**Background**
Hotels want drinks, meals and parcels taken to guest rooms without sending staff up. They need an indoor delivery robot that staff load at the desk, that calls the lift by radio, and that lets each guest reach only their own order.

**Goals**
- Two compartments, opened separately: at least 25 litres and 10 kg each, with room for a 305 mm square pizza box lying flat.
- 1.2 m/s in clear corridors; a stop within 1 m from full speed.
- Ramps of 1 in 10, lift gaps of 35 mm and sills of 20 mm.
- 8 hours' work on a charge; recharging within 4 hours.
- A compartment opens within 3 s and takes no floor outside the robot's footprint.
- A litre of spilt drink stays inside and is easily cleaned out.

**Constraints**
- At most 480 mm wide, 550 mm long, 1,100 mm high and 75 kg; turns on the spot within a 650 mm circle.
- It sees suitcases and feet ahead and behind.
- Closing parts press with at most 75 N. No running gap at the openings admits a child's finger (5.6 mm).
- Emergency stop to IEC 60947-5-5; one failed contact must not keep the drives live.
- Without power it holds on a ramp, yet one person can free it and push it.
- One person changes the battery in ten minutes, with the robot on its wheels.
- It uses the existing dock: two sprung contacts, 126 and 150 mm above the floor, 8 A.
- 2,000 a year, at a build cost under EUR 4,000.
- The maker has an assembly hall, a small machine shop and printers. Its suppliers cast, forge, extrude, thermoform, mould, weld, machine, cut and bend sheet, wind springs, plate, paint and populate circuit boards.

---

**What the brief asks in newtons**

I aim for 63 kg. With 20 kg of goods that is 83 kg, or 814 N. I size ramps at 7 degrees, about 1 in 8: 814 × sin 7° = 99 N along the slope. Top speed is set at 1.5 m/s.

**1. Turning within 650 mm: driven wheels at mid-length**

- Two driven wheels at one end would swing the far corners through a circle of about 850 mm. At mid-length, the 490 × 420 mm base with rounded corners needs about 575 mm.
- Gearmotors in line with the wheels, some 120 mm long each, would leave 118 mm between them even at the full permitted width. The battery is 130 mm wide. Bought hub motors leave room for it.
- Each wheel needs 99 N × 0.0825 m / 2 = 4.1 N m on the ramp. The motor gives 8 N m rated and 15 peak. At 1.5 m/s a 165 mm tyre turns at 174 rpm, of 200 rated.
- Spring-applied brakes hold 2 × 6.5 / 0.0825 = 158 N, against 99 N.

**2. Six wheels on an uneven floor: the driven pair is sprung**

- Four 75 mm castors stand at the corners. With two of them on a 20 mm sill, the middle rises 10 mm, and rigidly mounted drive wheels would hang. Mine follow 15 mm down and 25 mm up.
- Each wheel's aluminium carrier slides on two 16 mm hardened posts. The tyre stands 58 mm outboard of them, so 243 N gives 14 N m, about 7 N m for each bush. Both bushes sit at one height and cannot share this as a pair of forces, so I take 70 mm long ball bushings.
- The posts lean 35 degrees away from the leading end. Drive force then presses the tyres down, and braking moves load onto the castors.
- The springs have 2.6 mm wire, 34.5 mm outside diameter and 5.75 working coils: 2.5 N/mm, and 79 N as fitted. The tyres carry 4 × 79 / cos 35° plus about 100 N of unsprung weight, 485 N in all.
- A laden stop at 1.5 m/s² needs 125 N. The lean leaves about 409 N on the tyres, so the friction needed is 0.30. On 7 degrees I limit the stop to 0.6 m/s², which needs 0.38.
- Stiffer springs would grip better, but lift the empty robot's trailing castors when it brakes.

**3. A base built of plates**

An 8 mm steel bottom plate and a 5 mm top plate close round the wheel struts and turned posts. A die-cast chassis would need a large tool and still need machining. Laser-cut plates need only drilling, tapping and paint. The leading castors hang from the top plate, so that the battery slides out between them on a drawer.

**4. Seeing feet and suitcases: two slots under the cabinet**

A scanner on the roof would look over luggage. I put one at each end, a little over 200 mm up, in slots that cut into the body. The leading one sees over 240 degrees, the other about 200. Four 20 mm steel posts carry the cabinet through the neck between the slots. Downward cliff sensors and a tilted depth camera watch the floor.

**5. Two doors that pass each other**

- Hinged doors would swing into the corridor. Roller shutters have joints that cannot be wiped clean.
- The lower door therefore rises behind the upper one, and the upper door drops in front of the lower. Each travels 280 mm at 125 mm/s, which takes 2.2 s.
- The price is a lip. The open upper door's edge stands at 622 mm, so goods are lifted over a fixed sill 52 mm above that bay's floor.
- The doors pass 12 mm apart, which would admit a child's finger under the upper door's edge. A lip moulded along that edge reaches 8 mm inward and leaves 4 mm.
- A motor at each side of each door would add two gearmotors. The cost aim decides for one motor per door, with a cross shaft and a toothed belt at each side, which also keeps the door square.
- The gearmotor gives 0.8 N m on a 19.1 mm pitch radius: 42 N. The heavier door with its carriers weighs about 1.4 kg, or 14 N. The worm holds the door without power.

**6. A light cabinet and a moulded skin**

- Shelves, roof and uprights are aluminium. In steel they would add about 12 kg and use up the mass limit.
- At 2,000 a year, moulds pay. Hooks, bosses and hidden screw tongues come with 3 mm walls, which thermoforming would not give in one piece. One side-panel mould serves both sides.
- The base shells are PC-ABS, backed against kicks by the bottom plate. Panels and doors are ABS.
- The polypropylene bay liners taper from 327 to 320 mm so that they leave the mould. A loose tray in each holds about 309 × 389 × 40 mm, or 4.8 litres. At 10 mm deep it would hold 1.2 litres standing level, but only about 0.13 litre on a 7 degree ramp. Its sides lean by only 2.5 degrees, to fit the liner. The price is an edge 42 mm high, over which goods are lifted into the lower bay.

**7. Power, stop and cables**

- The pack holds 25.6 V × 25 Ah = 640 Wh.
- Two drive relays sit in series, each fed by its own stop-button contact. The wheels first slow under control, then power drops and the brakes set.
- A locking pull knob frees the brakes by cable, without power.
- Power and the CAN bus climb one upright, Ethernet and a camera's USB cable the other. Motor leads hang in loops that take the suspension travel. Each base shell has its own loom, with a long tail to its plug.

**How each family is made**

- Skins, liners, drip trays, belt grips: injection moulded, with draft on the deep walls.
- Plates, brackets, shelves, door carriers: laser-cut, and bent where needed, with an inside radius of one thickness.
- Posts, spring seats, idler eccentrics: turned from bar.
- Wheel carriers, guide feet and heads, bearing blocks: milled.
- Uprights: extruded, then drilled.
- Bought: hub motors, dampers, castors, rails, belts, gearmotors, battery, computers, sensors, screen.

**Order of assembly**

1. Castor bridge, battery straps and power board onto the bottom plate.
2. Wheel struts, closed on the bench, then the loaded top plate.
3. Cabinet floor with uprights and rails, shelves, roof with both door drives.
4. Belts, liners, threshold and sill.
5. Lower door, jambs, upper door.
6. Panels and cap, then battery and base shells.

**Service**

- Battery: take off the leading shell, pull the plugs, undo two tray screws and draw out the drawer.
- Door drives: with the service flap pulled out, the cap comes off by two screws.

**Check against the brief**

- Compartments: met, 30 and 41 litres; the box fits the trays.
- Lift call and access: the head computer has a lift radio, and each door its own drive. The software, and how hard a shut door can be forced, are to be tested.
- 10 kg each: shelves to be load-tested.
- Speed: met on rating, 1.5 m/s. Full speed is allowed only where the camera sees floor 1.2 m ahead; on ramps it is 0.6 m/s, and otherwise 0.3 m/s; ballast will lower the first of these, and bumpers the second.
- Stop within 1 m: 1.5² / (2 × 1.5) = 0.75 m, which leaves 0.17 s to see and react; to be tested.
- Ramp: torque met; grip to be tested.
- 35 mm gap: a castor sinks 4 mm; to be tested.
- 20 mm sill: to be tested. There is 29.6 mm under the lowest screw heads. I expect it to need a run-up of about 0.3 m/s, leading end first; from a creep, about 10 mm.
- 8 hours: to be tested. Computers, screen, scanners and camera take about 41 W of the 76 W available. On the move, the lifted brakes take 0.9 A, or 23 W, more and the light bars up to 10 W, which leaves 2 W for the wheels. The share of a shift spent driving, and the battery it needs, are to be worked out.
- Recharge: 25 Ah / 8 A = 3.1 h switched off, plus the final taper. Switched on, those 41 W take 1.6 A, and it is 25 / 6.4 = 3.9 h plus taper. Which units must sleep on the dock is to be worked out, then tested.
- Opening time and footprint: met, 2.2 s, nothing swings out.
- Spill: met, 4.8 litres standing level; in braking down a 7 degree ramp a tray still keeps 309 × 40² / (2 × (tan 7° + 0.6 / 9.81)) mm³, or 1.3 litres; sloshing to be tested. The trays lift out for washing.
- Size, circle and mass: met without bumpers and ballast, 420 × 490 × 975 mm, about 575 mm, 63 kg; with them, to be worked out.
- Sight: suitcases met at both ends; feet met ahead from 0.3 m on, by the camera. Behind, the scanner sees the legs above them, not the feet; whether the sonar there finds them is to be tested.
- Closing force: 42 + 14 = 56 N at rated torque, of 75. A stalled motor gives more, so the door board must limit its current to hold 0.8 N m; that setting is to be worked out, and impact tested.
- Finger gaps: the jamb slots meet it at 4.9 and 3.8 mm, and the lip under the upper door's edge at 4 mm. Each open door leaves about 18 mm in front of the upper bay's sill: missed. Stiff lips along the upper door's top edge and the lower door's bottom edge must narrow these gaps to less than 5.6 mm; how they clear the passing door, the lower bay's mouth and the roof's front edge is to be worked out.
- Emergency stop: met, the switch is bought to IEC 60947-5-5, and either of its contacts cuts the drives.
- Holding and pushing without power: holding torque met; pushing to be tested.
- Battery change in ten minutes: to be tested.
- Dock: met at 126 and 150 mm.
- Cost: not costed; parts and labour are to be priced before release. The plate frame, single door motors and shared side-panel mould serve it.

Other weak spots: there is no bumper, and a light push high up can lift two castors of the empty robot. A bumper at each end must stop the wheels on touch, and leave the charging strips free for the dock and the stop button free for a hand. The two may add at most 60 mm of length, and braking from 0.3 m/s alone takes 0.3² / (2 × 1.5) = 30 mm at either end, so that speed must come down; how far, and how much the bumpers then have to give, is to be worked out. Ballast on the bottom plate must keep the empty robot from tipping; whether the 12 kg left under the mass limit, less the bumpers, is enough and finds room there is to be worked out. It costs grip in braking: with all 12 kg, the laden stop on 7 degrees takes 95 × (9.81 × sin 7° + 0.6) = 171 N from about 378 N on the tyres, a friction of 0.45 instead of 0.38, so speed and stop on ramps must then come down by a third.

The model below has no bumpers, no ballast and no lips for the gaps at the upper bay's sill yet. All three hold up its release.

design.py (build123d, millimetres) builds the pieces and their assembly, and ends with product, the parts list, where each made piece names the folder of its shop programs. Part 1 of 4:

FILE: design.py
"""Hotel delivery robot with two bays. X runs across, the doors face -Y, the sensor end +Y."""

import math
from functools import cache

from build123d import *


# ---------------------------------------------------------------- outer shape
LENGTH, WIDTH, HEIGHT = 490, 420, 975
CABINET_L, CABINET_W, CORNER_R = 474, 400, 74
WALL, SEAM, DRAFT = 3, 0.6, 0.6
SKIRT_Z, SILL_Z, CAP_Z, RIM_Z = 30, 262, 885, 937
BEAD, BEAD_H = 1, 5
BASE_L, BASE_W = LENGTH - 2 * BEAD, WIDTH - 2 * BEAD
FLARE, BARREL = (BASE_L - CABINET_L) / 2, 1.2
LEAN = math.degrees(math.atan(FLARE / (SILL_Z - SKIRT_Z)))
PANEL_Y = 158

# Lidar slots: deck, ceiling, and the neck's distance from the axle
DOOR_END_SLOT = (215, 238, 119)
SENSOR_END_SLOT = (194, 226, 39)
LIDAR_Y, LIDAR_NOTCH_W = (-156, 180), 82
LAP, LAP_T = 13, 1.3
SHELL_SCREW_Y, SHELL_SCREW_Z = 6.5, (63, 204)
STOP_Z, STOP_DISH_D, STOP_FLOOR_D, STOP_FLOOR_Y = 149, 54, 44, -224
STOP_HOLE_D = 22.3  # IEC 60947-5-1
EYE_X, EYE_Z, EYE_D = 14, 194, 14
SHIELD_Z, SHIELD_X, SHIELD_SLANT, SHIELD_DEPTH = 96, 42, 30, 2
GRILLE_Y, GRILLE_Z, GRILLE_D, GRILLE_PITCH, GRILLE_HOLE_D = -140, 116, 46, 6, 2
LAMP_Z, LAMP_H, LAMP_Y, LAMP_TIP_SLANT = 152, 24, 175, 10
LENS_FACE, LENS_T, LENS_FLANGE, LENS_GAP, LENS_SWING = 1.8, 1.4, 5, 0.2, 1.8
LAMP_BOARD_X, LAMP_BOARD_Y, LAMP_BOARD_Z = 122, 217, 153
LAMP_BOARD, LAMP_BOARD_HOLES = (90, 38), [(-28, -13), (28, -13)]
STRIP_L, STRIP_W, STRIP_T, STRIP_Z, STRIP_SCREW_X = 100, 12, 10, (126, 150), 35
STRIP_R, STRIP_THREAD, TERMINAL_X, TERMINAL_H, TERMINAL_HOLE_D = 3, 6.5, 15, 10, 9
DOCK_PANEL, DOCK_PANEL_Z, DOCK_PANEL_Y = (112, 52), sum(STRIP_Z) / 2, 235
KEY_X, KEY_Z, KEY, KEY_HOLE_D = 160, 46, (36, 15), 8
MAIN_SWITCH_X, MAIN_SWITCH_Z, MAIN_SWITCH_D = 184, 210, 16
KNOB_D, KNOB_Y, KNOB_PULL, KNOB_THREAD, KNOB_BARREL = 22, 26, 20, 12, 45  # brake release, opposite the main switch

# Cap: rows of the crown are (height, half width, reach to the sensor end, corner radius)
CROWN = [(RIM_Z, 199.4, 236.4, 73.4), (945, 184, 219, 70), (957, 163, 183, 66), (968, 146, 122, 62), (HEIGHT, 126, 52, 56)]
CAP_RIM_R, SCREEN_TILT, SCREEN_TOP_Y, SCREEN_MID = 3, 8, 42, 135
GLASS, GLASS_T, LCD, LCD_T = (262, 178), 1.2, (232, 150), 9
BROW_Z, BROW_Y = 904, (-189, -212)
FLAP_Y, FLAP_W, FLAP_H = 32, 36, 32
SERVICE_Z, SERVICE_D, SERVICE_HEAD = 906, 12, (17, 13, 4.5)
SERVICE_WELL = (13, 7.2, 4)  # takes a USB-C overmould of 12.35 x 6.5
TETHER_Y, TETHER_Z, TETHER_D, TETHER_L = FLAP_Y + 12, 891, 2.4, 24
READER_Y, READER_D = 92, 21
CAP_BOSSES = [(sx * 140, y) for sx in (-1, 1) for y in (-178, 188)]
CAP_SLIDE, KEYHOLE, CAP_RIB_Z = 10, (6.2, 10), 901
CAP_BOSS_D, CAP_FOOT_D = 9, 17

# Doors and panels
DOOR_TRAVEL, DOOR_INSET, DOOR_GAP = 280, 15, 2
THRESHOLD_Z, THRESHOLD_R = 270, 5
MAT_T, MAT_SOCKET_AT, MAT_SOCKET, UPSTAND = 0.8, (176, -176), (9, 8, 6), (316, 7)
LEDGE_Z = THRESHOLD_Z - MAT_T
LOWER_DOOR_Z = THRESHOLD_Z + DOOR_GAP
UPPER_DOOR_Z = LOWER_DOOR_Z + DOOR_TRAVEL
DOOR_OVERLAP = 14
DOOR_LIP, DOOR_LIP_T = 8, 2.2  # under the upper door's edge: leaves 4 to the lower door, too little for a child's finger
DOOR_BOSS_Y, LOWER_BOSS_X, UPPER_BOSS_X = -172, 173, 191.5
LOWER_BOSS_Z, UPPER_BOSS_Z = (294, 500), (574, 740)
TONGUE_STEP, TONGUE_Z, TONGUE_SCREW_Z = 6, (248, 917), (255, 909)
TONGUE_HOLE_D, PANEL_FLOAT, PANEL_SEAM = 4.8, 2.2, 1.5  # the panels hang by their upper screws and float at the lower ones
SIDE_SCREW_Y, END_SCREW_X = (-112, 112), (-95, 95)
PANEL_RIB_T, PANEL_RIB_Z, PANEL_SLIDE, PANEL_PLAY = 1.8, (274, 874), 4, 0.3
MIDDLE_RIB_Y, FIELD_RIB_Y, FIELD_RIB_H, EDGE_RIB_Y = 7, 85, 5, 149.5
HOOK_Z, HOOK_W, HOOK_GAP = [290 + k * 140 for k in range(5)], 14, 4.6
WINDOW, WINDOW_Z, WINDOW_T = (120, 56), 830, 1.5
POSTER, POSTER_Z = (312, 643), 240
POSTER_T, POSTER_TAPE = 1, (19, 615, 3)
BOSS_D, PILOT_D = 7, 2.7  # for 3.5 tapping screws

# ---------------------------------------------------------------- cabinet frame
FLOOR_Z, FLOOR_T = 244, 3
PAN_X, PAN_Y = CABINET_W / 2 - TONGUE_STEP - WALL, CABINET_L / 2 - TONGUE_STEP - WALL
PAN_FLANGE, PAN_SIDE, PAN_END = 22, 128, 112
ROOF_Z, ROOF_T = 895, 2
SHELF_Z, SHELF_T, SHELF_FLANGE = (268, 568), 2, 20
FRAME_X = 166
BAY_W, BAY_H, BAY_Y, BAY_R, LINER_T, BAY_DRAFT = 327.2, (234, 318), (-199, 204), 5, 2.5, 0.5  # 30 and 41 litres, 320 wide at the back
BAY_APRON, BAY_SILL_T, BAY_SILL_GAP = (20, 57), 2, 2.5
BAY_SILL_Z = BROW_Z - DOOR_GAP - DOOR_TRAVEL + 1
BAY_SCREW_X, BAY_SCREW_DROP, BAY_BACK_SCREW_RISE = (-110, 110), 13, 12
BAY_CAMERA_AT, BAY_LAMP_AT, BAY_FITTING_D = (-25, 5), (5, 45), 20
DRIP_TRAY, DRIP_TRAY_R, DRIP_TRAY_T, DRIP_TRAY_FLARE = (312, 392, 42), 25, 2, 2.5  # 4.8 litres level, 1.3 in braking down a ramp

WEB_T, RIB_X, RIB_W, FIN_T = 5, 11, 10, 3
UPRIGHT_Y, REAR_UPRIGHT_Y, FIN_Y = (-155, -2), 130, 21
UPRIGHT_Z, UPRIGHT_L = FLOOR_Z + FLOOR_T, ROOF_Z - FLOOR_Z - FLOOR_T
UPRIGHT_SCREW_Y = (UPRIGHT_Y[0] + RIB_W / 2, UPRIGHT_Y[1] - RIB_W / 2, REAR_UPRIGHT_Y)
SHELF_SCREW_Y = (-138, -75, REAR_UPRIGHT_Y + 12)
JAMB_T, JAMB_PLAY, JAMB_STUD_Z, JAMB_SCREW_Z = 3, 0.9, 285, (700, 870)
JAMB_STUD, CAP_STUD = (3, 4.5, 4, 3.2, 7, 1.8), (4, 6, 5.5, 2.5, 8.5, 2.4)  # DIN 923: diameter and length of thread, shoulder and head
GROMMET_D, FLOOR_GROMMETS, ROOF_GROMMETS = 24, [(-166, 18), (166, 18)], [(-168, 75), (168, 75), (95, 203)]
CAMERA_Y, CAMERA_KNEE_Z, CAMERA_TILT, CAMERA_DROP, CAMERA_T = 224, 860, 40, 11, 1.5
CAMERA_FOOT = [(-25, 206), (25, 206)]
CAMERA_SCREW_X = 22

# ---------------------------------------------------------------- door drives
DOOR_AXIS_Y = (-112, -46)  # lower door, upper door
WEB_X = FRAME_X + WEB_T
RAIL_Z, RAIL_L, RAIL_PITCH, RAIL_END, RAIL_SEAT, RAIL_SCREWED = 304, 375, 20, 7.5, 3, (0, 4, 9, 14, 18)  # MGN9
CARRIAGE_L, CARRIAGE_H, CARRIAGE_HOLES, CARRIAGE_THREAD, CARRIAGE_SPAN = 40, 10, (15, 16), 3.5, 55  # MGN9H
CARRIER_X, CARRIER_T, CARRIER_H, CARRIER_REACH, SPACER_T = WEB_X + CARRIAGE_H, 2, 90, 32, 6
JOGGLE, JOGGLE_Y = 2, (-154, -142)
CARRIER_Z = tuple(RAIL_Z + (CARRIAGE_L + CARRIAGE_SPAN) / 2 + rise for rise in (0, DOOR_TRAVEL))
EAR_REACH, WASHER = 6, (9, 3.2, 1)  # DIN 7349
BUFFER_D = 10
BUFFER_Z = (RAIL_Z - BUFFER_D / 2, RAIL_Z + RAIL_L + BUFFER_D / 2)
SWITCH, SWITCH_SINK = (8, 26, 8.5), 2.5
SWITCH_OFFSET, SWITCH_Z = -26.5, {-1: 325, 1: 675}  # low on the left, high on the right; they see a carrier 10 before its buffer
PULLEY_TEETH, BELT_PITCH, BELT_L, BELT_W, BELT_BACK = 24, 5, 1420, 6, 1.7  # HTD 5M, open-ended
PULLEY_R, PULLEY_FLANGE_D, PULLEY_W, BELT_X = 18.5, 42, BELT_W + 3, WEB_X + 5
IDLER_Z, IDLER_BORE, IDLER_HUB_L = 270, 12, 10
THROW, ECCENTRIC_AF, ECCENTRIC_HEAD, ECCENTRIC_HOLE = 1.5, 15, 3, 5.2
JOURNAL_D, JOURNAL_L = IDLER_BORE - 0.03, IDLER_HUB_L - 0.3
SHAFT_Z = IDLER_Z + (BELT_L - PULLEY_TEETH * BELT_PITCH) / 2
SHAFT_D, SHAFT_L, SHAFT_FLAT, PULLEY_SCREW_X = 8, 2 * BELT_X + PULLEY_W, (10, 0.6), BELT_X - 9
BLOCK_X, BLOCK, BLOCK_SCREW = BELT_X - 14, (44, 38, 14), 16
BEARING_D, BEARING_W = 22, 7  # 608
GEARBOX_X, GEARBOX_W, GEARBOX_HOLES = 88, 24, [(u, v) for u in (9, -24) for v in (-9, 9)]
MOTOR_SCREW_X, MOTOR_FOOT = GEARBOX_X + GEARBOX_W + 5, [(GEARBOX_X - 16, u) for u in (9, -24)]
MOTOR_BRACKET_T = 2
GRIP_L, GRIP_SCREWS, GRIP_SLOT_W = 50, [(27, -15), (27, 15)], 3.2

# ---------------------------------------------------------------- running gear
WHEEL_D, TYRE_W, TRACK = 165, 46, 344
AXLE_Z = WHEEL_D / 2
AXLE_D, AXLE_FLATS, TYRE_HOLES = 17, 15, 36
OUTLET_D, OUTLET_L, BRAKE_D, BRAKE_LUG, BRAKE_CABLE_R = 14, 16, 92, (16, 12, 12), 52
CASTOR_X, CASTOR_Y, CASTOR_D, CASTOR_W, CASTOR_TRAIL = 130, 160, 75, 58, 22
CASTOR_H, CASTOR_PLATE, CASTOR_BOLTS = 98, 58, 21

# ---------------------------------------------------------------- base frame and suspension
BOTTOM_Z, BOTTOM_T, TOP_Z, TOP_T = 34, 8, 178, 5
DECK_Z, NECK_Z = BOTTOM_Z + BOTTOM_T, TOP_Z + TOP_T
WELL_X, WELL_R, WHEEL_NOTCH_Y, CABLE_NOTCH = 145, 71, (-64, 50), (134, 148, -76, -38)
FINGER_X, FINGER_Y, FINGER_ROOT, NOSE_X, NOSE_Y = 202.5, (90.5, 98.5), 28, 85, 211
CLIFF_D, CLIFF_H, CLIFF_SPLAY, CLIFF_TILT = 12, 22, 30, 14  # each sensor sees the floor outside and ahead of its castor
CLIFF_BRACKET, CLIFF_KNEE, CLIFF_REACH, CLIFF_SCREW = (20, 1.5), 11, 13.5, -11
# The guide posts lean back, away from the sensor end, which leads. Drive force then presses the tyres down, and braking takes load off them and onto the castors.
GUIDE_X, GUIDE_OFFSET, GUIDE_D, GUIDE_RAKE = 114, 45, 16, 35
DROOP, BUMP = 18.5, 30.5  # 15 down and 25 up: the wheels keep the floor while two castors are on a 25 mm ridge
SPIGOT_D, SPIGOT_L, SPIGOT_PLAY, GUIDE_FLATS, GUIDE_FLAT_W, GUIDE_FLAT_DROP = 9, 7.5, 0.03, 14, 8, 12.5
WASHER_M6 = (12, 6.4, 1.6)  # ISO 7089
BUSH_D, BUSH_L, BUSH_PROUD, RING_D, RING_H = 28, 70, 3, 25, 5  # LM16LUU, for the tilt of the overhung wheel; it stands proud under its boss
SLIDER_T, SLIDER_BOSS, SLIDER_WEB, SLIDER_KEEL, SLIDER_R = 36, 40, (24, 30.5), 17.5, 11
AXLE_CAP, AXLE_CAP_SCREW, AXLE_CAP_THREAD, AXLE_CAP_GAP = (30, 46, 8), 16, 22, 0.2
AXLE_SET_D, AXLE_SET_L, AXLE_SET_SCREWS = 5, 8, [(-7.5, 0), (7.5, 0)]
SPRING_D, SPRING_WIRE, SPRING_COILS, SPRING_FREE = 34.5, 2.6, 5.75, 94  # the tyres carry over half of the laden robot, and the empty one stays on its castors
SEAT_D, SEAT_FLANGE, SEAT_L, SEAT_NOSE_D, SEAT_COLLAR = 35, 2, 7, 18, (28.5, RING_D + 0.5, 2.5)
BUSH_RISE = RING_H + DROOP  # rises run along a post from its lower shoulder
BOSS_RISE = BUSH_RISE + BUSH_PROUD
SPRING_RISE, SEAT_RISE = BOSS_RISE + SLIDER_BOSS, BUSH_RISE + BUSH_L + BUMP + RING_H
SPRING_L, GUIDE_L = SEAT_RISE - SPRING_RISE, SEAT_RISE + SEAT_L
BAR_W, BAR_T, BAR_ENDS, BAR_SCREWS, TOOTH_REACH, TOOTH_T, TOOTH_R, TOOTH_SINK_D = 22, 6, (-70, 73), (-24, 31), 10, 8, 8.5, 13
DAMPER_D, DAMPER_ROD_D, DAMPER_SPAN, DAMPER_WAY_D = 12, 4, (52, 125), 20  # its span runs along the posts from the axle
THIN_NUT_M12 = (18, 6)  # ISO 4035
BRIDGE_T, BRIDGE_HALF, BRIDGE_LEG_X, BRIDGE_FOOT = 6, 46, 52, 34
BRIDGE_TOP = CASTOR_H + BRIDGE_T
BRIDGE_SCREWS = [(x, y) for x in (-36, 36) for y in (-20, 63)]
HEX_AF, NECK_POST_D, POST_THREAD = 13, 20, {6: 13, 8: 16}
WING_X, WING_HALF, HANGER_X, HANGER_SCREWS = CASTOR_X + 34, BRIDGE_HALF - 2 * BRIDGE_T - 2, (44, 80), [(54, -22), (54, 22)]
FRAME_POST_D, FRAME_POSTS = 16, [(-80, 95), (80, 95)]
NECK_POSTS = [(-140, -95), (140, -95), (-105, 20), (105, 20)]
BRACKET_T, BRACKET_GAP, BRACKET_SCREWS = 2, 2, [(178, -74), (178, 74)]
BATTERY, BATTERY_Y, BATTERY_PLAY, PAD, PAD_SQUEEZE, END_PAD = (130, 248, 95), 16, 2, (100, 25, 6), 2, (100, 18, 3)
TRAY_T, TRAY_W, TRAY_LIP, TRAY_HANDLE_Y, TRAY_GRIP, TRAY_SCREWS = 2, 110, 28, 212, (84, 32), [(-40, 229), (40, 229)]
STRAP_W, STRAP_SPAN, STRAP_X, STRAP_Y = 30, 136, 84, 68
STRAP_Z = DECK_Z + TRAY_T + BATTERY[2] + PAD[2] - PAD_SQUEEZE
LIDAR_D, LIDAR_H, LIDAR_RISE, LIDAR_SCREWS, LIDAR_FOOT_X, LIDAR_BRACKET_T = 77, 39, 12, 20, 48, 1.5
KNOB_BRACKET_T, KNOB_FOOT, KNOB_SCREWS = 3, (118, 144, -17), [(131, -9), (131, 9)]

# ---------------------------------------------------------------- electronics
VOLTS, PCB_T, SPACER_H = 25.6, 1.6, 8
POWER_BOARD, POWER_BOARD_HOLES = (200, 90), [(x, y) for x in (-93, 0, 93) for y in (-26, 26)]
DOOR_BOARD, DOOR_BOARD_AT, DOOR_BOARD_HOLES = (110, 90), (88, 60), [(x, y) for x in (-50, 50) for y in (-40, 40)]
SERVO, SERVO_CASE, SERVO_FLANGE_T, SERVO_Y, SERVO_SCREWS = (97, 150, 31), (128, 17), 4, 10, [(x, y) for x in (-40, 40) for y in (-70, 70)]
NAVIGATOR, NAVIGATOR_AT = (130, 90, 42), (0, -32)
HEAD, HEAD_AT = (110, 80, 22), (-42, 135)
CASE_FLANGE, CASE_FLANGE_T = 12, 2
DECK_GROMMETS = [(-88, -95), (88, -95)]
LOOM_Y, LOOM_Z, TAIL_Y, TAIL_Z = 154, 122, 118, 149
LOOM_TIES, FLOOR_TIES = [(-100, LOOM_Z), (0, 86), (100, LOOM_Z)], [(150, -130), (150, -45)]
RISER_TIE_Z, SWITCH_TIE_Z = (300, 440, 585, 700, 810), {-1: (380, 500, 620, 740, 860), 1: (740, 860)}


BOTTOM = (Align.CENTER, Align.CENTER, Align.MIN)
TOP = (Align.CENTER, Align.CENTER, Align.MAX)
SIDES = (-1, 1)
UP, DOWN, FRONT, BACK = (0, 0, 1), (0, 0, -1), (0, -1, 0), (0, 1, 0)
CLEAR = {3: 3.4, 4: 4.5, 5: 5.5, 6: 6.6, 8: 9}  # ISO 273, medium
CLINCH_HOLE, CLINCH_BODY, STANDOFF_HOLE = {3: 4.2, 4: 5.4}, {3: (6.3, 1.5), 4: (7.9, 2)}, {3: 4.2, 4: 7.1}


# ================================================================ sketch and feature helpers
def slope(degrees):
    return math.tan(math.radians(degrees))


def at_z(z):
    return Plane.XY.offset(z)


def at_y(y):
    """Sketch axes x and z; the normal points to -Y."""
    return Plane.XZ.offset(-y)


def at_x(x):
    """Sketch axes y and z; the normal points to +X."""
    return Plane.YZ.offset(x)


def grid(xs, ys):
    return [(x, y) for x in xs for y in ys]


def both(value, about=0):
    return (about - value, about + value)


def outline(points, plane=Plane.XY):
    """A face through corners (u, v) or (u, v, radius)."""
    turning = sum(a[0] * b[1] - b[0] * a[1] for a, b in zip(points, points[1:] + points[:1]))
    with BuildSketch(plane) as sketch:
        Polygon(*[p[:2] for p in points[:: 1 if turning > 0 else -1]], align=None)
        for u, v, radius in (p for p in points if len(p) > 2 and p[2]):
            fillet(sketch.vertices().sort_by_distance((u, v, 0))[0], radius)
    return sketch.sketch.face()


def window(u0, u1, v0, v1, radius=0, plane=Plane.XY):
    return outline([(u0, v0, radius), (u1, v0, radius), (u1, v1, radius), (u0, v1, radius)], plane)


def folded(points, thickness, plane):
    """Section of a bent sheet. The metal lies left of the line; the inside radius is one thickness."""
    line = [Vector(*p) for p in points]
    ways = [(b - a).normalized() for a, b in zip(line, line[1:])]
    near, far = [], []
    for point, before, after in zip(line, ways[:1] + ways, ways + ways[-1:]):
        turn = before.cross(after).Z
        other = point + Vector(0, 0, 1).cross(before + after) * (thickness / (1 + before.dot(after)))
        radii = (0, 0) if abs(turn) < 1e-6 else (2 * thickness, thickness) if turn > 0 else (thickness, 2 * thickness)
        near.append((point.X, point.Y, radii[0]))
        far.append((other.X, other.Y, radii[1]))
    return outline(near + far[::-1], plane)


def holes(plane, points, diameter, reach=12):
    """Holes in the part being built, reaching so far to each side of the plane."""
    with Locations(*[plane.location * Pos(*p) for p in points]):
        Cylinder(diameter / 2, 2 * reach, mode=Mode.SUBTRACT)


def pegs(plane, points, diameter, height, draft=0.0, mode=Mode.ADD):
    """Round bosses or pins on the plane; a positive draft widens them away from it."""
    with Locations(*[plane.location * Pos(*p) * Rot(180 * (height < 0), 0, 0) for p in points]):
        if draft:
            Cone(diameter / 2, diameter / 2 + abs(height) * slope(draft), abs(height), align=BOTTOM, mode=mode)
        else:
            Cylinder(diameter / 2, abs(height), align=BOTTOM, mode=mode)


def facing(point, way):
    """A place whose Z axis points along the way."""
    return Plane(origin=point, z_dir=way).location


# ================================================================ base shells and lamps
def side_x(y, z):
    """Half the width of the base's outside."""
    return BASE_W / 2 - abs(y) * slope(BARREL) - (z - SKIRT_Z) * slope(LEAN)


def end_y(z):
    """Half the length of the base's outside."""
    return BASE_L / 2 - (z - SKIRT_Z) * slope(LEAN)


def corner_seat(x, z, inset):
    """A place on the door end's right-hand corner, so far in from its outside, with Z pointing inward."""
    radius = CORNER_R + FLARE
    centre_y = BASE_L / 2 - radius
    reach, across = end_y(z) - centre_y - inset, x - side_x(centre_y, SKIRT_Z) + radius
    ahead = math.sqrt(reach**2 - across**2)
    return facing((x, -centre_y - ahead, z), (-across, ahead, -reach * slope(LEAN)))


@cache
def base_block(inset, back, below=0, above=0):
    """Half the base, its end toward -Y, as far back as y = back, set in from the outside."""
    z = SKIRT_Z - below
    front, radius = end_y(z) - inset, CORNER_R + FLARE + below * slope(LEAN) - inset
    nose, tail = side_x(front, z) - inset, side_x(0, z) + back * slope(BARREL) - inset
    with BuildPart() as block:
        plan = outline([(-nose, -front, radius), (nose, -front, radius), (tail, back), (-tail, back)], at_z(z))
        extrude(plan, SILL_Z + above - z)
        walls = [f for f in block.faces() if abs(f.normal_at().Z) < 0.5 and f.normal_at().Y < 0.5]
        draft(walls, at_z(z), LEAN)
    return block.part


@cache
def skirt_bead():
    with BuildPart() as bead:
        add(base_block(-BEAD, -SEAM / 2))
        split(bisect_by=at_z(SKIRT_Z + BEAD_H), keep=Keep.BOTTOM)
        fillet([e for e in bead.edges().group_by(Axis.Z)[-1] if e.center().Y < -SEAM], 2 * BEAD)
    return bead.part


def shield_x(z):
    """Half the width of the shallow shield between the light bars."""
    return SHIELD_X + (z - SHIELD_Z) * slope(SHIELD_SLANT)


@cache
def base_body(door_end, inset, back, past=0):
    """The solid of one base shell with its slot and recesses; with an inset, the room inside it."""
    deck, ceiling, neck = DOOR_END_SLOT if door_end else SENSOR_END_SLOT
    mouth = LENGTH / 2 + 5
    closing = (mouth - neck - inset) * slope(DRAFT)
    with BuildPart() as body:
        add(base_block(inset, back, past, past))
        slot = [(-mouth, deck - inset), (inset - neck, deck - inset + closing, 2 + inset), (inset - neck, ceiling + inset - closing, 2 + inset), (-mouth, ceiling + inset)]
        extrude(outline(slot, at_x(0)), WIDTH, both=True, mode=Mode.SUBTRACT)
        if not inset:
            fillet([e for e in body.edges(Select.LAST) if deck - 1 < e.bounding_box().min.Z and e.bounding_box().max.Z < ceiling + 1 and e.length < CABINET_W - 20
                    and (e.bounding_box().size.Z < 3 or e.center().Y > -neck - 5)], 2)
        if door_end:
            facet = Plane((0, inset - end_y(SHIELD_Z), SHIELD_Z), (1, 0, 0), (0, -1, slope(LEAN) + SHIELD_DEPTH / (deck - SHIELD_Z)))
            rise = deck + 4 - SHIELD_Z
            shield = [(-shield_x(SHIELD_Z - 4), -4), (shield_x(SHIELD_Z - 4), -4), (shield_x(deck + 4), rise), (-shield_x(deck + 4), rise)]
            extrude(outline([(x + math.copysign(inset, x), v) for x, v in shield], facet), 10, dir=FRONT, mode=Mode.SUBTRACT)
            depth = end_y(STOP_Z) + STOP_FLOOR_Y
            flare = math.degrees(math.atan((STOP_DISH_D - STOP_FLOOR_D) / 2 / depth))
            pegs(at_y(STOP_FLOOR_Y + inset), [(0, STOP_Z)], STOP_FLOOR_D + 1.5 * inset, depth + 8, flare, Mode.SUBTRACT)
        else:
            with BuildSketch(at_y(inset - DOCK_PANEL_Y)):
                with Locations((0, DOCK_PANEL_Z)):
                    RectangleRounded(DOCK_PANEL[0] + inset, DOCK_PANEL[1] + inset, 10)
            extrude(amount=12, taper=-30, mode=Mode.SUBTRACT)
    return body.part


def lamp_rake(grow):
    """Side view of what lies behind the light bar's raked outer end."""
    low, high = LAMP_Z - LAMP_H, LAMP_Z + 2 * LAMP_H
    return outline([(grow - LAMP_Y + LAMP_TIP_SLANT, high), (grow - LAMP_Y - 2 * LAMP_TIP_SLANT, low), (0, low), (0, high)], at_x(0))


@cache
def lamp_window(side, grow=0.0, taper=-DRAFT):
    """The light bar's opening round one corner. Its inner end follows the shield, its outer end is raked."""
    low, high = LAMP_Z - grow, LAMP_Z + LAMP_H + grow
    inner, outer = [side * (shield_x(z) + 9 - grow) for z in (low, high)], side * WIDTH
    with BuildPart() as opening:
        extrude(outline([(inner[0], low, 2), (outer, low), (outer, high), (inner[1], high, 4)], at_y(10 - LAMP_Y)), 100, taper=taper)
        extrude(lamp_rake(0), 2 * WIDTH, both=True, mode=Mode.SUBTRACT)
    return opening.part


LAMP_BOSSES = [(s * LAMP_BOARD_X + u, LAMP_BOARD_Z + v) for s in SIDES for u, v in LAMP_BOARD_HOLES]
GRILLE = [(GRILLE_Y + u, GRILLE_Z + v) for i in range(-5, 6) for j in range(-5, 6)
          for u, v in [((i + j % 2 / 2) * GRILLE_PITCH, j * GRILLE_PITCH * math.sin(math.radians(60)))] if math.hypot(u, v) < GRILLE_D / 2]


def shell_screw_seat(side, z):
    """On the sensor-end shell's outside, square to its leaning wall."""
    return facing((side * side_x(SHELL_SCREW_Y, z), SHELL_SCREW_Y, z), (side, 0, slope(LEAN)))


@cache
def lamp_bosses():
    with BuildPart() as bosses:
        pegs(at_y(-LAMP_BOARD_Y), LAMP_BOSSES, BOSS_D, 30, DRAFT)
        add(base_block(WALL / 2, 0), mode=Mode.INTERSECT)
        pegs(at_y(-LAMP_BOARD_Y), LAMP_BOSSES, PILOT_D + 0.1, 18, -DRAFT, Mode.SUBTRACT)
    return bosses.part


def lidar_notch(slot, centre):
    """The way through deck and neck along which the shell slides past its lidar."""
    deck, ceiling, neck = slot
    half = LIDAR_NOTCH_W / 2
    with BuildPart() as notch:
        extrude(outline([(-half, -centre - half, half - 2), (half, -centre - half, half - 2), (half + 6, 10 - neck), (-half - 6, 10 - neck)], at_z(deck - 6)), ceiling - deck + 12)
        extrude(window(-LENGTH, -neck - 3, (deck + ceiling) / 2, SILL_Z, 0, at_x(0)), WIDTH, both=True, mode=Mode.SUBTRACT)
    return notch.part


@cache
def door_end_moulding():
    with BuildPart() as shell:
        add(base_body(True, 0, -SEAM / 2))
        add(skirt_bead())
        add(base_body(True, WALL, LAP + 5, 2), mode=Mode.SUBTRACT)
        for side in SIDES:  # the lap that passes under the other shell
            laps = [outline([(side * (side_x(0, z) - d), z) for d, z in ((thin, SKIRT_Z), (thick, SKIRT_Z), (thick, SILL_Z), (thin, SILL_Z))], at_y(y))
                    for y, thin, thick in ((-SEAM / 2, LAP_T, WALL), (LAP, LAP_T + LAP * slope(BARREL), WALL - 0.12))]
            loft(laps, ruled=True)
        add([lamp_window(side) for side in SIDES], mode=Mode.SUBTRACT)
        add(lamp_bosses())
        add(lidar_notch(DOOR_END_SLOT, -LIDAR_Y[0]), mode=Mode.SUBTRACT)
        holes(at_y(STOP_FLOOR_Y), [(0, STOP_Z)], STOP_HOLE_D)
        holes(at_y(-end_y(EYE_Z)), grid(both(EYE_X), [EYE_Z]), EYE_D)
        holes(at_x(-WIDTH / 2), GRILLE, GRILLE_HOLE_D)
        holes(at_y(-LENGTH / 2), [(KEY_X, KEY_Z)], KEY_HOLE_D, 25)
    return shell.part


def make_door_end_shell():
    with BuildPart() as shell:
        add(door_end_moulding())
        with Locations(*[shell_screw_seat(side, z) for side in SIDES for z in SHELL_SCREW_Z]):
            Cylinder(CLEAR[4] / 2, 12, mode=Mode.SUBTRACT)
    return shell.part


@cache
def sensor_end_moulding():
    """Drawn like the other shell, and turned half round on the robot."""
    with BuildPart() as shell:
        add(base_body(False, 0, -SEAM / 2))
        add(skirt_bead())
        add(base_body(False, WALL, LAP + 5, 2), mode=Mode.SUBTRACT)
        with BuildPart(mode=Mode.SUBTRACT):  # rebate for the lap
            add(base_block(LAP_T, 5, 2, 2))
            split(bisect_by=at_y(-LAP - SEAM), keep=Keep.BOTTOM)
        add([lamp_window(side) for side in SIDES], mode=Mode.SUBTRACT)
        add(lamp_bosses())
        add(lidar_notch(SENSOR_END_SLOT, LIDAR_Y[1]), mode=Mode.SUBTRACT)
        holes(at_y(-DOCK_PANEL_Y), grid(both(STRIP_SCREW_X), STRIP_Z), CLEAR[4])
        holes(at_y(-DOCK_PANEL_Y), grid([TERMINAL_X], STRIP_Z), TERMINAL_HOLE_D)
        holes(at_y(-SENSOR_END_SLOT[2]), [(MAIN_SWITCH_X, MAIN_SWITCH_Z)], MAIN_SWITCH_D)
        holes(at_y(-SENSOR_END_SLOT[2]), [(-MAIN_SWITCH_X, MAIN_SWITCH_Z)], KNOB_D + 2)
    return shell.part


def make_sensor_end_shell():
    with BuildPart() as shell:
        add(sensor_end_moulding())
        with Locations(*[Rot(0, 0, 180) * shell_screw_seat(side, z) for side in SIDES for z in SHELL_SCREW_Z]):
            Cylinder(CLEAR[4] / 2, 12, mode=Mode.SUBTRACT)
    return shell.part


@cache
def make_right_lens():
    """Opal light bar, flush with the shell, on a flange that is bonded to the shell's inside."""
    with BuildPart() as lens:
        add(base_block(0, 0))
        add(Pos(LENS_SWING, 0, 0) * lamp_window(1, -LENS_GAP, DRAFT), mode=Mode.INTERSECT)
        with BuildPart():
            add(base_block(WALL + 0.05, 0))
            add(lamp_window(1, LENS_FLANGE, DRAFT), mode=Mode.INTERSECT)
        add(base_block(WALL + LENS_T, 5, 2, 2), mode=Mode.SUBTRACT)
        with BuildPart(mode=Mode.SUBTRACT):
            add(base_block(LENS_FACE, 0))
            add(Pos(LENS_SWING, 0, 0) * lamp_window(1, -LENS_FACE, DRAFT), mode=Mode.INTERSECT)
        extrude(lamp_rake(-LENS_GAP), WIDTH, mode=Mode.SUBTRACT)
    return lens.part


def make_left_lens():
    with BuildPart() as lens:
        add(make_right_lens())
        mirror(about=Plane.YZ, mode=Mode.REPLACE)
    return lens.part


# ================================================================ cabinet skin
def cabinet_plan(inset, z):
    return window(*both(CABINET_W / 2 - inset), *both(CABINET_L / 2 - inset), CORNER_R - inset, at_z(z))


def end_plan(inset, back, z):
    """The cabinet's end toward -Y, as far back as y = back; its short sides have draft."""
    front, half = CABINET_L / 2 - inset, CABINET_W / 2 - inset
    nose, tail = (half + (y + PANEL_Y) * slope(2) for y in (-front, back))
    return outline([(-nose, -front, CORNER_R - inset), (nose, -front, CORNER_R - inset), (tail, back), (-tail, back)], at_z(z))


def brow(drop, beyond):
    """Side view of what lies above or below the stepped seam between cap and upper door."""
    low, high = CAP_Z - drop, BROW_Z - drop
    return outline([(LENGTH, low), (BROW_Y[0] - drop / 2, low, 6), (BROW_Y[1] - drop / 2, high, 6), (-LENGTH, high), (-LENGTH, CAP_Z + beyond), (LENGTH, CAP_Z + beyond)], at_x(0))


@cache
def door_body(inset, back, low, high):
    with BuildPart() as body:
        extrude(end_plan(inset, back, low), high - low)
    return body.part


def door(inset, low, high, boss_x, boss_z, pad_z=()):
    """A wrap-round door with four bosses in its corners, each tied to the wall by a rib. Pads lead a push into the carriers' folds."""
    back, points = -PANEL_Y - DOOR_GAP, grid(both(boss_x), boss_z)
    with BuildPart() as panel:
        add(door_body(inset, back, low, high))
        add(door_body(inset + WALL, back + 5, low - 1, high + 1), mode=Mode.SUBTRACT)
        with BuildPart():
            pegs(at_y(DOOR_BOSS_Y), points, BOSS_D, 45, DRAFT)
            for x, z in points + grid(both(boss_x), pad_z):
                extrude(window(x, x + math.copysign(16, x), *both(0.9, z), 0, at_y(DOOR_BOSS_Y - (z in boss_z))), 40, taper=-DRAFT)
            add(door_body(inset + WALL / 2, back, low, high), mode=Mode.INTERSECT)
        pegs(at_y(DOOR_BOSS_Y), points, PILOT_D + 0.1, 17, -DRAFT, Mode.SUBTRACT)
    return panel.part


def make_upper_door():
    with BuildPart() as upper:
        add(door(0, UPPER_DOOR_Z, BROW_Z, UPPER_BOSS_X, UPPER_BOSS_Z, (UPPER_BOSS_Z[0] + 2 * EAR_REACH, UPPER_BOSS_Z[1] - 2 * EAR_REACH)))
        with BuildPart():  # the lip along its lower edge
            extrude(window(*both(WIDTH), UPPER_DOOR_Z - 5, UPPER_DOOR_Z + DOOR_LIP_T, 0, at_y(-PANEL_Y - DOOR_GAP)), 90, taper=-DRAFT)
            add(door_body(WALL / 2, -PANEL_Y - DOOR_GAP, UPPER_DOOR_Z, BROW_Z), mode=Mode.INTERSECT)
            add(door_body(WALL + DOOR_LIP, -PANEL_Y + 3, UPPER_DOOR_Z - 1, BROW_Z + 1), mode=Mode.SUBTRACT)
        extrude(brow(DOOR_GAP, 100), WIDTH, both=True, mode=Mode.SUBTRACT)
    return upper.part


def make_lower_door():
    return door(DOOR_INSET, LOWER_DOOR_Z, UPPER_DOOR_Z + DOOR_OVERLAP, LOWER_BOSS_X, LOWER_BOSS_Z)


def panel_profile(inset, past=0):
    """(Distance in from the cabinet's outside, height, radius) up a panel whose tongues hide behind sill and cap."""
    low, high = SILL_Z + PANEL_SEAM + inset, CAP_Z - SEAM - inset
    deep, small, large = TONGUE_STEP + inset, 1 + inset, WALL + 1 - inset
    return [(deep, TONGUE_Z[0] - past, 0), (deep, low - 0.5, small), (inset, low, large), (inset, high, large), (deep, high + 0.5, small), (deep, TONGUE_Z[1] + past, 0)]


def tongue_holes(plane, places):
    """Cuts round holes in the upper tongue of the panel being built, and open slots in the lower one."""
    low, high = TONGUE_SCREW_Z
    with BuildSketch(plane) as openings:
        with Locations(*grid(places, [high])):
            Circle(TONGUE_HOLE_D / 2)
        with Locations(*grid(places, [TONGUE_Z[0]])):
            SlotCenterToCenter(2 * (low + PANEL_FLOAT - TONGUE_Z[0]), TONGUE_HOLE_D, rotation=90)
    extrude(openings.sketch, 2 * TONGUE_STEP, both=True, mode=Mode.SUBTRACT)


HOOK_X = CABINET_W / 2 - WALL - HOOK_GAP


def make_side_panel():
    """Outside toward +X, at x = 0. Its ribs bear on the uprights; the hooks along its edges take the jamb and the end panel's tabs."""
    edge, half = PANEL_Y - SEAM / 2, PANEL_RIB_T / 2
    ribs = {MIDDLE_RIB_Y: CABINET_W / 2 - WALL - FRAME_X - RIB_X - PANEL_PLAY, FIELD_RIB_Y: FIELD_RIB_H, EDGE_RIB_Y: HOOK_GAP + PANEL_RIB_T}
    with BuildPart() as panel:
        section = [(-d, z, r) for d, z, r in panel_profile(0) + panel_profile(WALL)[::-1]]
        extrude(outline(section, at_y(0)), edge, both=True)
        for side, (y, height) in grid(SIDES, ribs.items()):
            extrude(window(*both(half, side * y), *PANEL_RIB_Z, 0, at_x(-WALL)), -height, taper=DRAFT)
        for side, z in grid(SIDES, HOOK_Z):
            near, far = -WALL - HOOK_GAP, -WALL - ribs[EDGE_RIB_Y]
            hook = [(far, EDGE_RIB_Y), (far, edge), (near - 0.5, edge), (near, edge - 1), (near, EDGE_RIB_Y)]
            extrude(outline([(x, side * y) for x, y in hook], at_z(z)), HOOK_W / 2, both=True)
        tongue_holes(at_x(0), SIDE_SCREW_Y)
        holes(at_x(0), [(-TETHER_Y, TETHER_Z)], TETHER_D + 0.4)
        extrude(window(*both(SERVICE_HEAD[0] / 2 + PANEL_SLIDE + 1, -FLAP_Y), *both(SERVICE_HEAD[1] / 2 + 1, SERVICE_Z), 3, at_x(0)), -12, mode=Mode.SUBTRACT)
    return panel.part


def end_panel_body(profile, back):
    """An upright section swept round the cabinet's end."""
    plan = end_plan(0, back + 5, 0)
    path = Wire([e for e in plan.edges() if e.center().Y < back + 4])
    with BuildPart() as body:
        start = Plane(path @ 0, x_dir=(path % 0).cross(Vector(UP)), z_dir=path % 0)
        inward, upward = -math.copysign(1, start.x_dir.X * (path @ 0).X), start.y_dir.Z
        sweep(outline([(inward * d, upward * z, r) for d, z, r in profile], start), path)
        split(bisect_by=at_y(back), keep=Keep.TOP)
    return body.part


def make_end_panel():
    """Drawn toward -Y, and turned half round on the robot. Ribs run on past its edges, as tabs for the side panels' hooks."""
    back, tip = -PANEL_Y - SEAM / 2, -EDGE_RIB_Y - 2
    with BuildPart() as panel:
        for side, z in grid(SIDES, HOOK_Z):
            extrude(window(side * (HOOK_X + PANEL_PLAY), side * CABINET_W / 2, *both(0.8, z), 0, at_y(tip)), 45, taper=-DRAFT)
        with BuildPart(mode=Mode.INTERSECT):
            add(door_body(WALL / 2, back, *TONGUE_Z))
            half = CABINET_W / 2 - WALL - 0.1
            extrude(outline([(-half, back), (half, back), (half - 0.4, tip), (0.4 - half, tip)], at_z(SILL_Z)), CAP_Z - SILL_Z)
        add(end_panel_body(panel_profile(0) + panel_profile(WALL)[::-1], back))
        extrude(window(*both(WINDOW[0] / 2), *both(WINDOW[1] / 2, WINDOW_Z), 14, at_y(-CABINET_L / 2)), 10, both=True, mode=Mode.SUBTRACT)
        tongue_holes(at_y(-CABINET_L / 2), END_SCREW_X)
    return panel.part


def make_sensor_window():
    with BuildPart() as pane:
        with BuildSketch():
            RectangleRounded(WINDOW[0] + 16, WINDOW[1] + 16, 20)
        extrude(amount=WINDOW_T)
    return pane.part


def make_poster():
    with BuildPart() as poster:
        with BuildSketch():
            RectangleRounded(*POSTER, 2)
        extrude(amount=POSTER_T)
    return poster.part


SCREEN_PLANE = Plane(Pos(0, SCREEN_TOP_Y, HEIGHT) * Rot(SCREEN_TILT, 0, 0) * Pos(0, -SCREEN_MID, 0))
READER_Z = HEIGHT - 10

@cache
def cap_body(inset, past=0):
    """Drafted skirt and lofted crown, planed off for the screen; with an inset, the room inside."""
    front = CROWN[0][2]
    rings = [window(inset - half, half - inset, inset - front + 4 * k, reach - inset, radius - inset, at_z(z - inset * (1 if k else 0.8)))
             for k, (z, half, reach, radius) in enumerate(CROWN)]
    with BuildPart() as body:
        loft([cabinet_plan(inset - past * slope(DRAFT), CAP_Z - past), rings[0]], ruled=True)
        loft(rings)
        split(bisect_by=SCREEN_PLANE.offset(-inset), keep=Keep.BOTTOM)
        if not inset:
            fillet([e for e in body.edges() if RIM_Z - WALL < e.bounding_box().min.Z and e.bounding_box().max.Z < RIM_Z + 0.5], CAP_RIM_R)
        pegs(at_z(READER_Z - inset), [(0, READER_Y)], READER_D + 9 + inset, 14, 40, Mode.SUBTRACT)
    return body.part


def flap_outline(grow, x):
    half, top = FLAP_W / 2 + grow, CAP_Z + FLAP_H + grow
    return outline([(FLAP_Y - half - 0.5, CAP_Z - (grow >= 0)), (FLAP_Y + half + 0.5, CAP_Z - (grow >= 0)), (FLAP_Y + half, top, 5), (FLAP_Y - half, top, 5)], at_x(x))


CAP_SCREW_Y = CABINET_L / 2 - (TONGUE_SCREW_Z[1] - CAP_Z) * slope(DRAFT)


@cache
def cap_moulding():
    """Its bosses carry studs for the roof's keyholes, and stand on webs that span the keyholes' eyes.
    At the sensor end, a pair of ribs at each screw bears on the end panel's tongue."""
    with BuildPart() as cap:
        add(cap_body(0))
        add(cap_body(WALL, 2), mode=Mode.SUBTRACT)
        with BuildPart():
            pegs(at_z(ROOF_Z + ROOF_T), CAP_BOSSES, CAP_BOSS_D, 80, DRAFT)
            for (x, y), angle in grid(CAP_BOSSES, (0, 60, 120)):
                extrude(window(*both(CAP_FOOT_D / 2), *both(0.6), 0, Plane(Pos(x, y, ROOF_Z + ROOF_T) * Rot(0, 0, angle))), 80, taper=-DRAFT)
            for x, u in grid(END_SCREW_X, both(3.3)):
                extrude(window(*both(0.8, x + u), PAN_Y + WALL + (TONGUE_Z[1] - CAP_RIB_Z) * slope(DRAFT), LENGTH / 2, 0, at_z(CAP_RIB_Z)), 50, taper=-DRAFT)
            add(cap_body(WALL / 2, 2), mode=Mode.INTERSECT)
        with BuildPart(mode=Mode.SUBTRACT):
            pegs(at_z(ROOF_Z + ROOF_T + 6), CAP_BOSSES, 4.9, 70, -DRAFT)
            add(cap_body(WALL - 0.5, 2), mode=Mode.INTERSECT)
        holes(at_z(READER_Z), [(0, READER_Y)], READER_D)
        pegs(at_z(ROOF_Z + ROOF_T), CAP_BOSSES, 5, 7, 0, Mode.SUBTRACT)  # seats for M4 heat-set inserts
        extrude(brow(0, -50), WIDTH, both=True, mode=Mode.SUBTRACT)
        extrude(flap_outline(0, -CABINET_W / 2), 10, both=True, mode=Mode.SUBTRACT)
        with BuildSketch(SCREEN_PLANE.offset(-GLASS_T)):
            RectangleRounded(GLASS[0] + 1, GLASS[1] + 1, 6.5)
        extrude(amount=10, dir=UP, mode=Mode.SUBTRACT)
        with BuildSketch(SCREEN_PLANE.offset(-2)):
            RectangleRounded(LCD[0] + 2, LCD[1] + 2, 3)
        extrude(amount=6, dir=UP, both=True, mode=Mode.SUBTRACT)
    return cap.part


def make_top_cap():
    with BuildPart() as cap:
        add(cap_moulding())
        holes(at_y(CAP_SCREW_Y), grid(END_SCREW_X, TONGUE_SCREW_Z[1:]), CLEAR[4], 5)
    return cap.part


def make_service_flap():
    """Soft cover with a nail slot. Its hollow plug sticks in the service socket's well; pulled out, it hangs on a barbed tether. Outside at x = 0."""
    wide, high, inside = SERVICE_WELL[0] / 2 + 0.2, SERVICE_WELL[1] / 2 + 0.2, at_x(2.5)
    with BuildPart() as flap:
        extrude(flap_outline(-0.4, 0), 2.5)
        extrude(window(*both(wide, FLAP_Y), *both(high, SERVICE_Z), 1.2, inside), 5, taper=DRAFT)
        extrude(window(*both(wide - 1.4, FLAP_Y), *both(high - 1.4, SERVICE_Z), 0.6, inside), 5, taper=-DRAFT, mode=Mode.SUBTRACT)
        pegs(inside, [(TETHER_Y, TETHER_Z)], TETHER_D, TETHER_L, -DRAFT)
        pegs(inside.offset(TETHER_L), [(TETHER_Y, TETHER_Z)], TETHER_D + 1.2, 3, -20)
        extrude(window(*both(7.5, FLAP_Y), *both(1.1, CAP_Z + FLAP_H - 4.2), 1, at_x(0)), 2.5, mode=Mode.SUBTRACT)
    return flap.part


def mat_socket_outline(grow):
    (x, y), (wide, deep, _) = MAT_SOCKET_AT, MAT_SOCKET
    return window(*both(wide / 2 + grow, x), *both(deep / 2 + grow, y), 1, at_z(LEDGE_Z))


def make_threshold():
    """The ledge under the doors. Its apron shares the lower liner's screws; its upstand sheds drips outward and keeps the drip tray in."""
    mouth, low = BAY_Y[0], SILL_Z + SEAM
    with BuildPart() as ledge:
        extrude(end_plan(0, -PANEL_Y - SEAM, low), LEDGE_Z - low)
        fillet([e for e in ledge.edges().group_by(Axis.Z)[-1] if e.center().Y < -PANEL_Y - 3], THRESHOLD_R)
        with BuildPart(mode=Mode.SUBTRACT) as hollow:
            extrude(end_plan(WALL, -PANEL_Y + 5, low), LEDGE_Z - WALL - low)
            fillet([e for e in hollow.edges().group_by(Axis.Z)[-1] if e.center().Y < -PANEL_Y], THRESHOLD_R - WALL)
        extrude(window(*both(FRAME_X), mouth, 0, 0, at_z(low)), 20, mode=Mode.SUBTRACT)
        extrude(window(*both(UPSTAND[0] / 2), mouth - PANEL_RIB_T, mouth, 0, at_z(LEDGE_Z)), UPSTAND[1], taper=DRAFT)
        extrude(mat_socket_outline(0.5), -WALL, mode=Mode.SUBTRACT)
        screw_z = SHELF_Z[0] - BAY_SCREW_DROP
        for x in BAY_SCREW_X:
            extrude(window(*both(15, x), mouth - WALL, mouth, 0, at_z(LEDGE_Z - WALL)), screw_z - 6 - LEDGE_Z + WALL, taper=DRAFT)
            notch = [(x - 2.6, screw_z - 8), (x + 2.6, screw_z - 8), (x + 2.2, screw_z + 2.3, 2), (x - 2.2, screw_z + 2.3, 2)]
            extrude(outline(notch, at_y(mouth)), 6, both=True, mode=Mode.SUBTRACT)
    return ledge.part


def make_safety_mat():
    """Covers the threshold where both doors come down: a finger pressed on it sends the door back."""
    with BuildPart() as mat:
        extrude(end_plan(THRESHOLD_R, -PANEL_Y - DOOR_GAP, LEDGE_Z), MAT_T)
        extrude(window(*both(FRAME_X + 1), BAY_Y[0] - WALL, 0, 2, at_z(LEDGE_Z)), MAT_T, mode=Mode.SUBTRACT)
        extrude(mat_socket_outline(0), -MAT_SOCKET[2])
        sockets("Safety mat")
    return mat.part


BAY_BACK = Vector(0, 1, -slope(BAY_DRAFT)).normalized()


@cache
def bay_body(height, grow, past=0):
    """The room of a bay, grown by so much. Its floor is level at z = LINER_T: the roof takes the draft of both."""
    sections = []
    for y in (BAY_Y[0] - past, BAY_Y[1] + 10):
        closing = (y - BAY_Y[0]) * slope(BAY_DRAFT)
        sections.append(window(*both(BAY_W / 2 + grow - closing), LINER_T - grow, LINER_T + height + grow - 2 * closing, 0, at_y(y)))
    with BuildPart() as body:
        loft(sections, ruled=True)
        split(bisect_by=Plane((0, BAY_Y[1] + grow, 0), z_dir=BAY_BACK), keep=Keep.BOTTOM)
        fillet([e for e in body.edges() if e.center().Y > BAY_Y[0] + 1], BAY_R + grow)
    return body.part


def bay_roof(bay, point):
    """A place on a bay's ceiling, in the liner's frame, with Z pointing down into the bay."""
    x, y = point
    return facing((x, y, LINER_T + BAY_H[bay] - 2 * (y - BAY_Y[0]) * slope(BAY_DRAFT)), (0, -2 * slope(BAY_DRAFT), -1))


@cache
def liner_moulding(bay):
    with BuildPart() as tub:
        add(bay_body(BAY_H[bay], LINER_T))
        extrude(outline([(-BAY_W / 2 - 2, -BAY_APRON[bay], 3), (BAY_W / 2 + 2, -BAY_APRON[bay], 3), (BAY_W / 2 + 2, 12), (-BAY_W / 2 - 2, 12)], at_y(BAY_Y[0])), -LINER_T)
        add(bay_body(BAY_H[bay], 0, 5), mode=Mode.SUBTRACT)
        holes(at_y(BAY_Y[0]), grid(BAY_SCREW_X, [-BAY_SCREW_DROP]), CLEAR[4])
        holes(at_y(BAY_Y[1] + LINER_T), grid(BAY_SCREW_X, [LINER_T + BAY_BACK_SCREW_RISE]), CLEAR[4], 4)
    return tub.part


def liner(bay):
    with BuildPart() as tub:
        add(liner_moulding(bay))
        with Locations(bay_roof(bay, BAY_CAMERA_AT), bay_roof(bay, BAY_LAMP_AT)):
            Cylinder(BAY_FITTING_D / 2, 10, mode=Mode.SUBTRACT)
    return tub.part


def make_lower_liner():
    return liner(0)


def make_upper_liner():
    return liner(1)


def drip_tray_body(inset):
    """The tray as a solid; with an inset, the room in it."""
    (wide, long, high), side = DRIP_TRAY, inset * slope(45 - DRIP_TRAY_FLARE / 2)
    with BuildPart() as dish:
        extrude(window(*both(wide / 2 - side), *both(long / 2 - side), DRIP_TRAY_R - side, at_z(inset)), high - inset)
        draft([f for f in dish.faces() if abs(f.normal_at().Z) < 0.5], at_z(inset), -DRIP_TRAY_FLARE)
        fillet(dish.edges().group_by(Axis.Z)[0], BAY_R - inset)
    return dish.part


def make_drip_tray():
    """Lies on a bay's floor, holds what is spilt, and lifts out for washing."""
    with BuildPart() as tray:
        add(drip_tray_body(0))
        add(drip_tray_body(DRIP_TRAY_T), mode=Mode.SUBTRACT)
    return tray.part


def make_bay_sill():
    """Keeps goods in the upper bay and off the lower door. Its top stands just over the open upper door's edge, and takes what is rested there."""
    t, mouth, screw_z = BAY_SILL_T, BAY_Y[0], SHELF_Z[1] - BAY_SCREW_DROP
    front, half = DOOR_INSET + WALL + BAY_SILL_GAP - CABINET_L / 2, FRAME_X - 20
    with BuildPart() as sill:
        extrude(window(*both(FRAME_X - 2), screw_z - 22, BAY_SILL_Z - 2 * t - 1, 4, at_y(mouth)), t)
        extrude(folded([(mouth, screw_z), (mouth, BAY_SILL_Z), (mouth - 3 * t, BAY_SILL_Z)], t, at_x(0)), half, both=True)
        extrude(outline([(-half, mouth - 2 * t), (-half, front, 10), (half, front, 10), (half, mouth - 2 * t)], at_z(BAY_SILL_Z)), -t)
        holes(at_y(mouth), grid(BAY_SCREW_X, [screw_z]), CLEAR[4])
    return sill.part


# ================================================================ base frame
CASTORS, STRAP_SCREWS = grid(both(CASTOR_X), both(CASTOR_Y)), grid(both(STRAP_X), both(STRAP_Y))
PLATE_END = BASE_L / 2 - 5
RAKE = Rot(GUIDE_RAKE, 0, 0)


def raked(across, along):
    """The y and z of a point that is given across and along the guide posts."""
    return tuple((RAKE * Pos(0, across, along)).position)[1:]


POST_WAY = (0, *raked(0, 1))
TOOTH_Y, TOOTH_Z = GUIDE_OFFSET / POST_WAY[2], (TOP_Z - DECK_Z - GUIDE_L * POST_WAY[2]) / 2


def guide_y(z):
    """Where the line midway between the posts passes a height."""
    return (AXLE_Z - z) * slope(GUIDE_RAKE)


def along_post(end, rise):
    """From the axle, along the rear (-1) or the front (1) post, to a rise over its lower shoulder."""
    return (DECK_Z + TOOTH_Z - AXLE_Z) / POST_WAY[2] - end * GUIDE_OFFSET * slope(GUIDE_RAKE) + rise


FOOT_Y, HEAD_Y = guide_y(DECK_Z + TOOTH_Z), guide_y(TOP_Z - TOOTH_Z)
FOOT_SCREWS, HEAD_SCREWS = grid(both(GUIDE_X), [FOOT_Y + y for y in BAR_SCREWS]), grid(both(GUIDE_X), [HEAD_Y - y for y in BAR_SCREWS])


def square(half, about=(0, 0)):
    return grid(both(half, about[0]), both(half, about[1]))


def case_screws(size, about=(0, 0)):
    return grid(both((size[0] + CASE_FLANGE) / 2, about[0]), both(size[1] / 2 - CASE_FLANGE, about[1]))


def make_bottom_plate():
    """A cross between the castors' sweeps. Its ends and four fingers back the skirt against kicks."""
    arm, waist, (near, far) = CASTOR_X - WELL_R, CASTOR_Y - WELL_R, FINGER_Y
    finger = [(CASTOR_X, waist - FINGER_ROOT, 6), (WELL_X + 2, near, 3), (FINGER_X, near, 2), (FINGER_X, far, 2), (CASTOR_X + FINGER_ROOT, far, 6), (CASTOR_X + 2, waist)]
    quarter = finger + [(arm, waist, WELL_R), (arm, NOSE_Y, 8), (NOSE_X, NOSE_Y, 12), (NOSE_X, PLATE_END, 6)]
    half = quarter + [(-x, *rest) for x, *rest in quarter[::-1]]
    with BuildPart() as plate:
        extrude(outline(half + [(-x, -y, *radius) for x, y, *radius in half]), BOTTOM_T)
        holes(Plane.XY, FOOT_SCREWS + [(x, -CASTOR_Y - y) for x, y in BRIDGE_SCREWS], CLEAR[6])
        holes(Plane.XY, FRAME_POSTS, CLEAR[8])
        holes(Plane.XY, STRAP_SCREWS + TRAY_SCREWS, 5)
    return plate.part


def cliff_foot(side):
    """From midway between two castors, with +Y outward: a castor's outermost screw, with X along its cliff bracket."""
    return Pos(side * (CASTOR_X + CASTOR_BOLTS), CASTOR_BOLTS) * Rot(0, 0, 90 - side * CLIFF_SPLAY)


def wing_holes(z, side):
    """Cuts the holes for a castor, its post and its cliff bracket in the part being built."""
    centre = (side * CASTOR_X, 0)
    holes(at_z(z), [centre, *square(CASTOR_BOLTS, centre)], CLEAR[6])
    holes(at_z(z), [(cliff_foot(side) * Pos(CLIFF_SCREW, 0)).position], 4)


def make_castor_bridge():
    """At the door end. Carries two castors on its wings, and the power board between them. +Y is outward."""
    rise, half, t = BRIDGE_TOP - DECK_Z, BRIDGE_HALF, BRIDGE_T
    section = [(half - t + BRIDGE_FOOT, t), (half, t), (half, rise), (-half, rise), (-half, 0), (BRIDGE_FOOT - half, 0)]
    with BuildPart() as bridge:
        extrude(folded(section, t, at_x(0)), BRIDGE_LEG_X, both=True)
        extrude(window(*both(WING_X), *both(WING_HALF), 8, at_z(rise - t)), t)
        for side in SIDES:
            wing_holes(rise, side)
        holes(at_z(rise), POWER_BOARD_HOLES, 3)
        holes(Plane.XY, BRIDGE_SCREWS, 6)
    return bridge.part


def make_castor_hanger():
    """At the sensor end, each castor hangs from the top plate, so that the battery slides out between them. It fits either side."""
    tip, leg = HANGER_X
    with BuildPart() as hanger:
        extrude(folded([(tip, TOP_Z - BRIDGE_T), (leg, TOP_Z - BRIDGE_T), (leg, CASTOR_H), (WING_X, CASTOR_H)], BRIDGE_T, at_y(0)), WING_HALF, both=True)
        fillet(hanger.edges().filter_by(Axis.Z).group_by(Axis.X)[-1], 8)
        wing_holes(BRIDGE_TOP, 1)
        holes(at_z(TOP_Z), HANGER_SCREWS, 6)
        split(bisect_by=Plane.XZ, keep=Keep.BOTTOM)
        mirror(about=Plane.XZ)
    return hanger.part


CLIFF_SEAT = Pos(CLIFF_KNEE, 0) * Rot(0, -CLIFF_TILT, 0) * Pos(CLIFF_REACH, 0)


def make_cliff_bracket():
    """Shares a castor's screw, at the origin, and tips its sensor toward the skirt's corner."""
    wide, t = CLIFF_BRACKET
    tip = (CLIFF_SEAT * Pos(wide / 2, 0)).position
    with BuildPart() as bracket:
        extrude(folded([(CLIFF_SCREW - 6, 0), (CLIFF_KNEE, 0), (tip.X, tip.Z)], t, at_y(0)), wide / 2, both=True)
        fillet([e for e in bracket.edges() if abs(e.length - t) < 0.01 and e.center().X > tip.X - t], 7)
        holes(Plane.XY, [(0, 0)], CLEAR[6])
        holes(Plane.XY, [(CLIFF_SCREW, 0)], CLEAR[4])
        holes(Plane(CLIFF_SEAT), [(0, 0)], CLIFF_D)
    return bracket.part
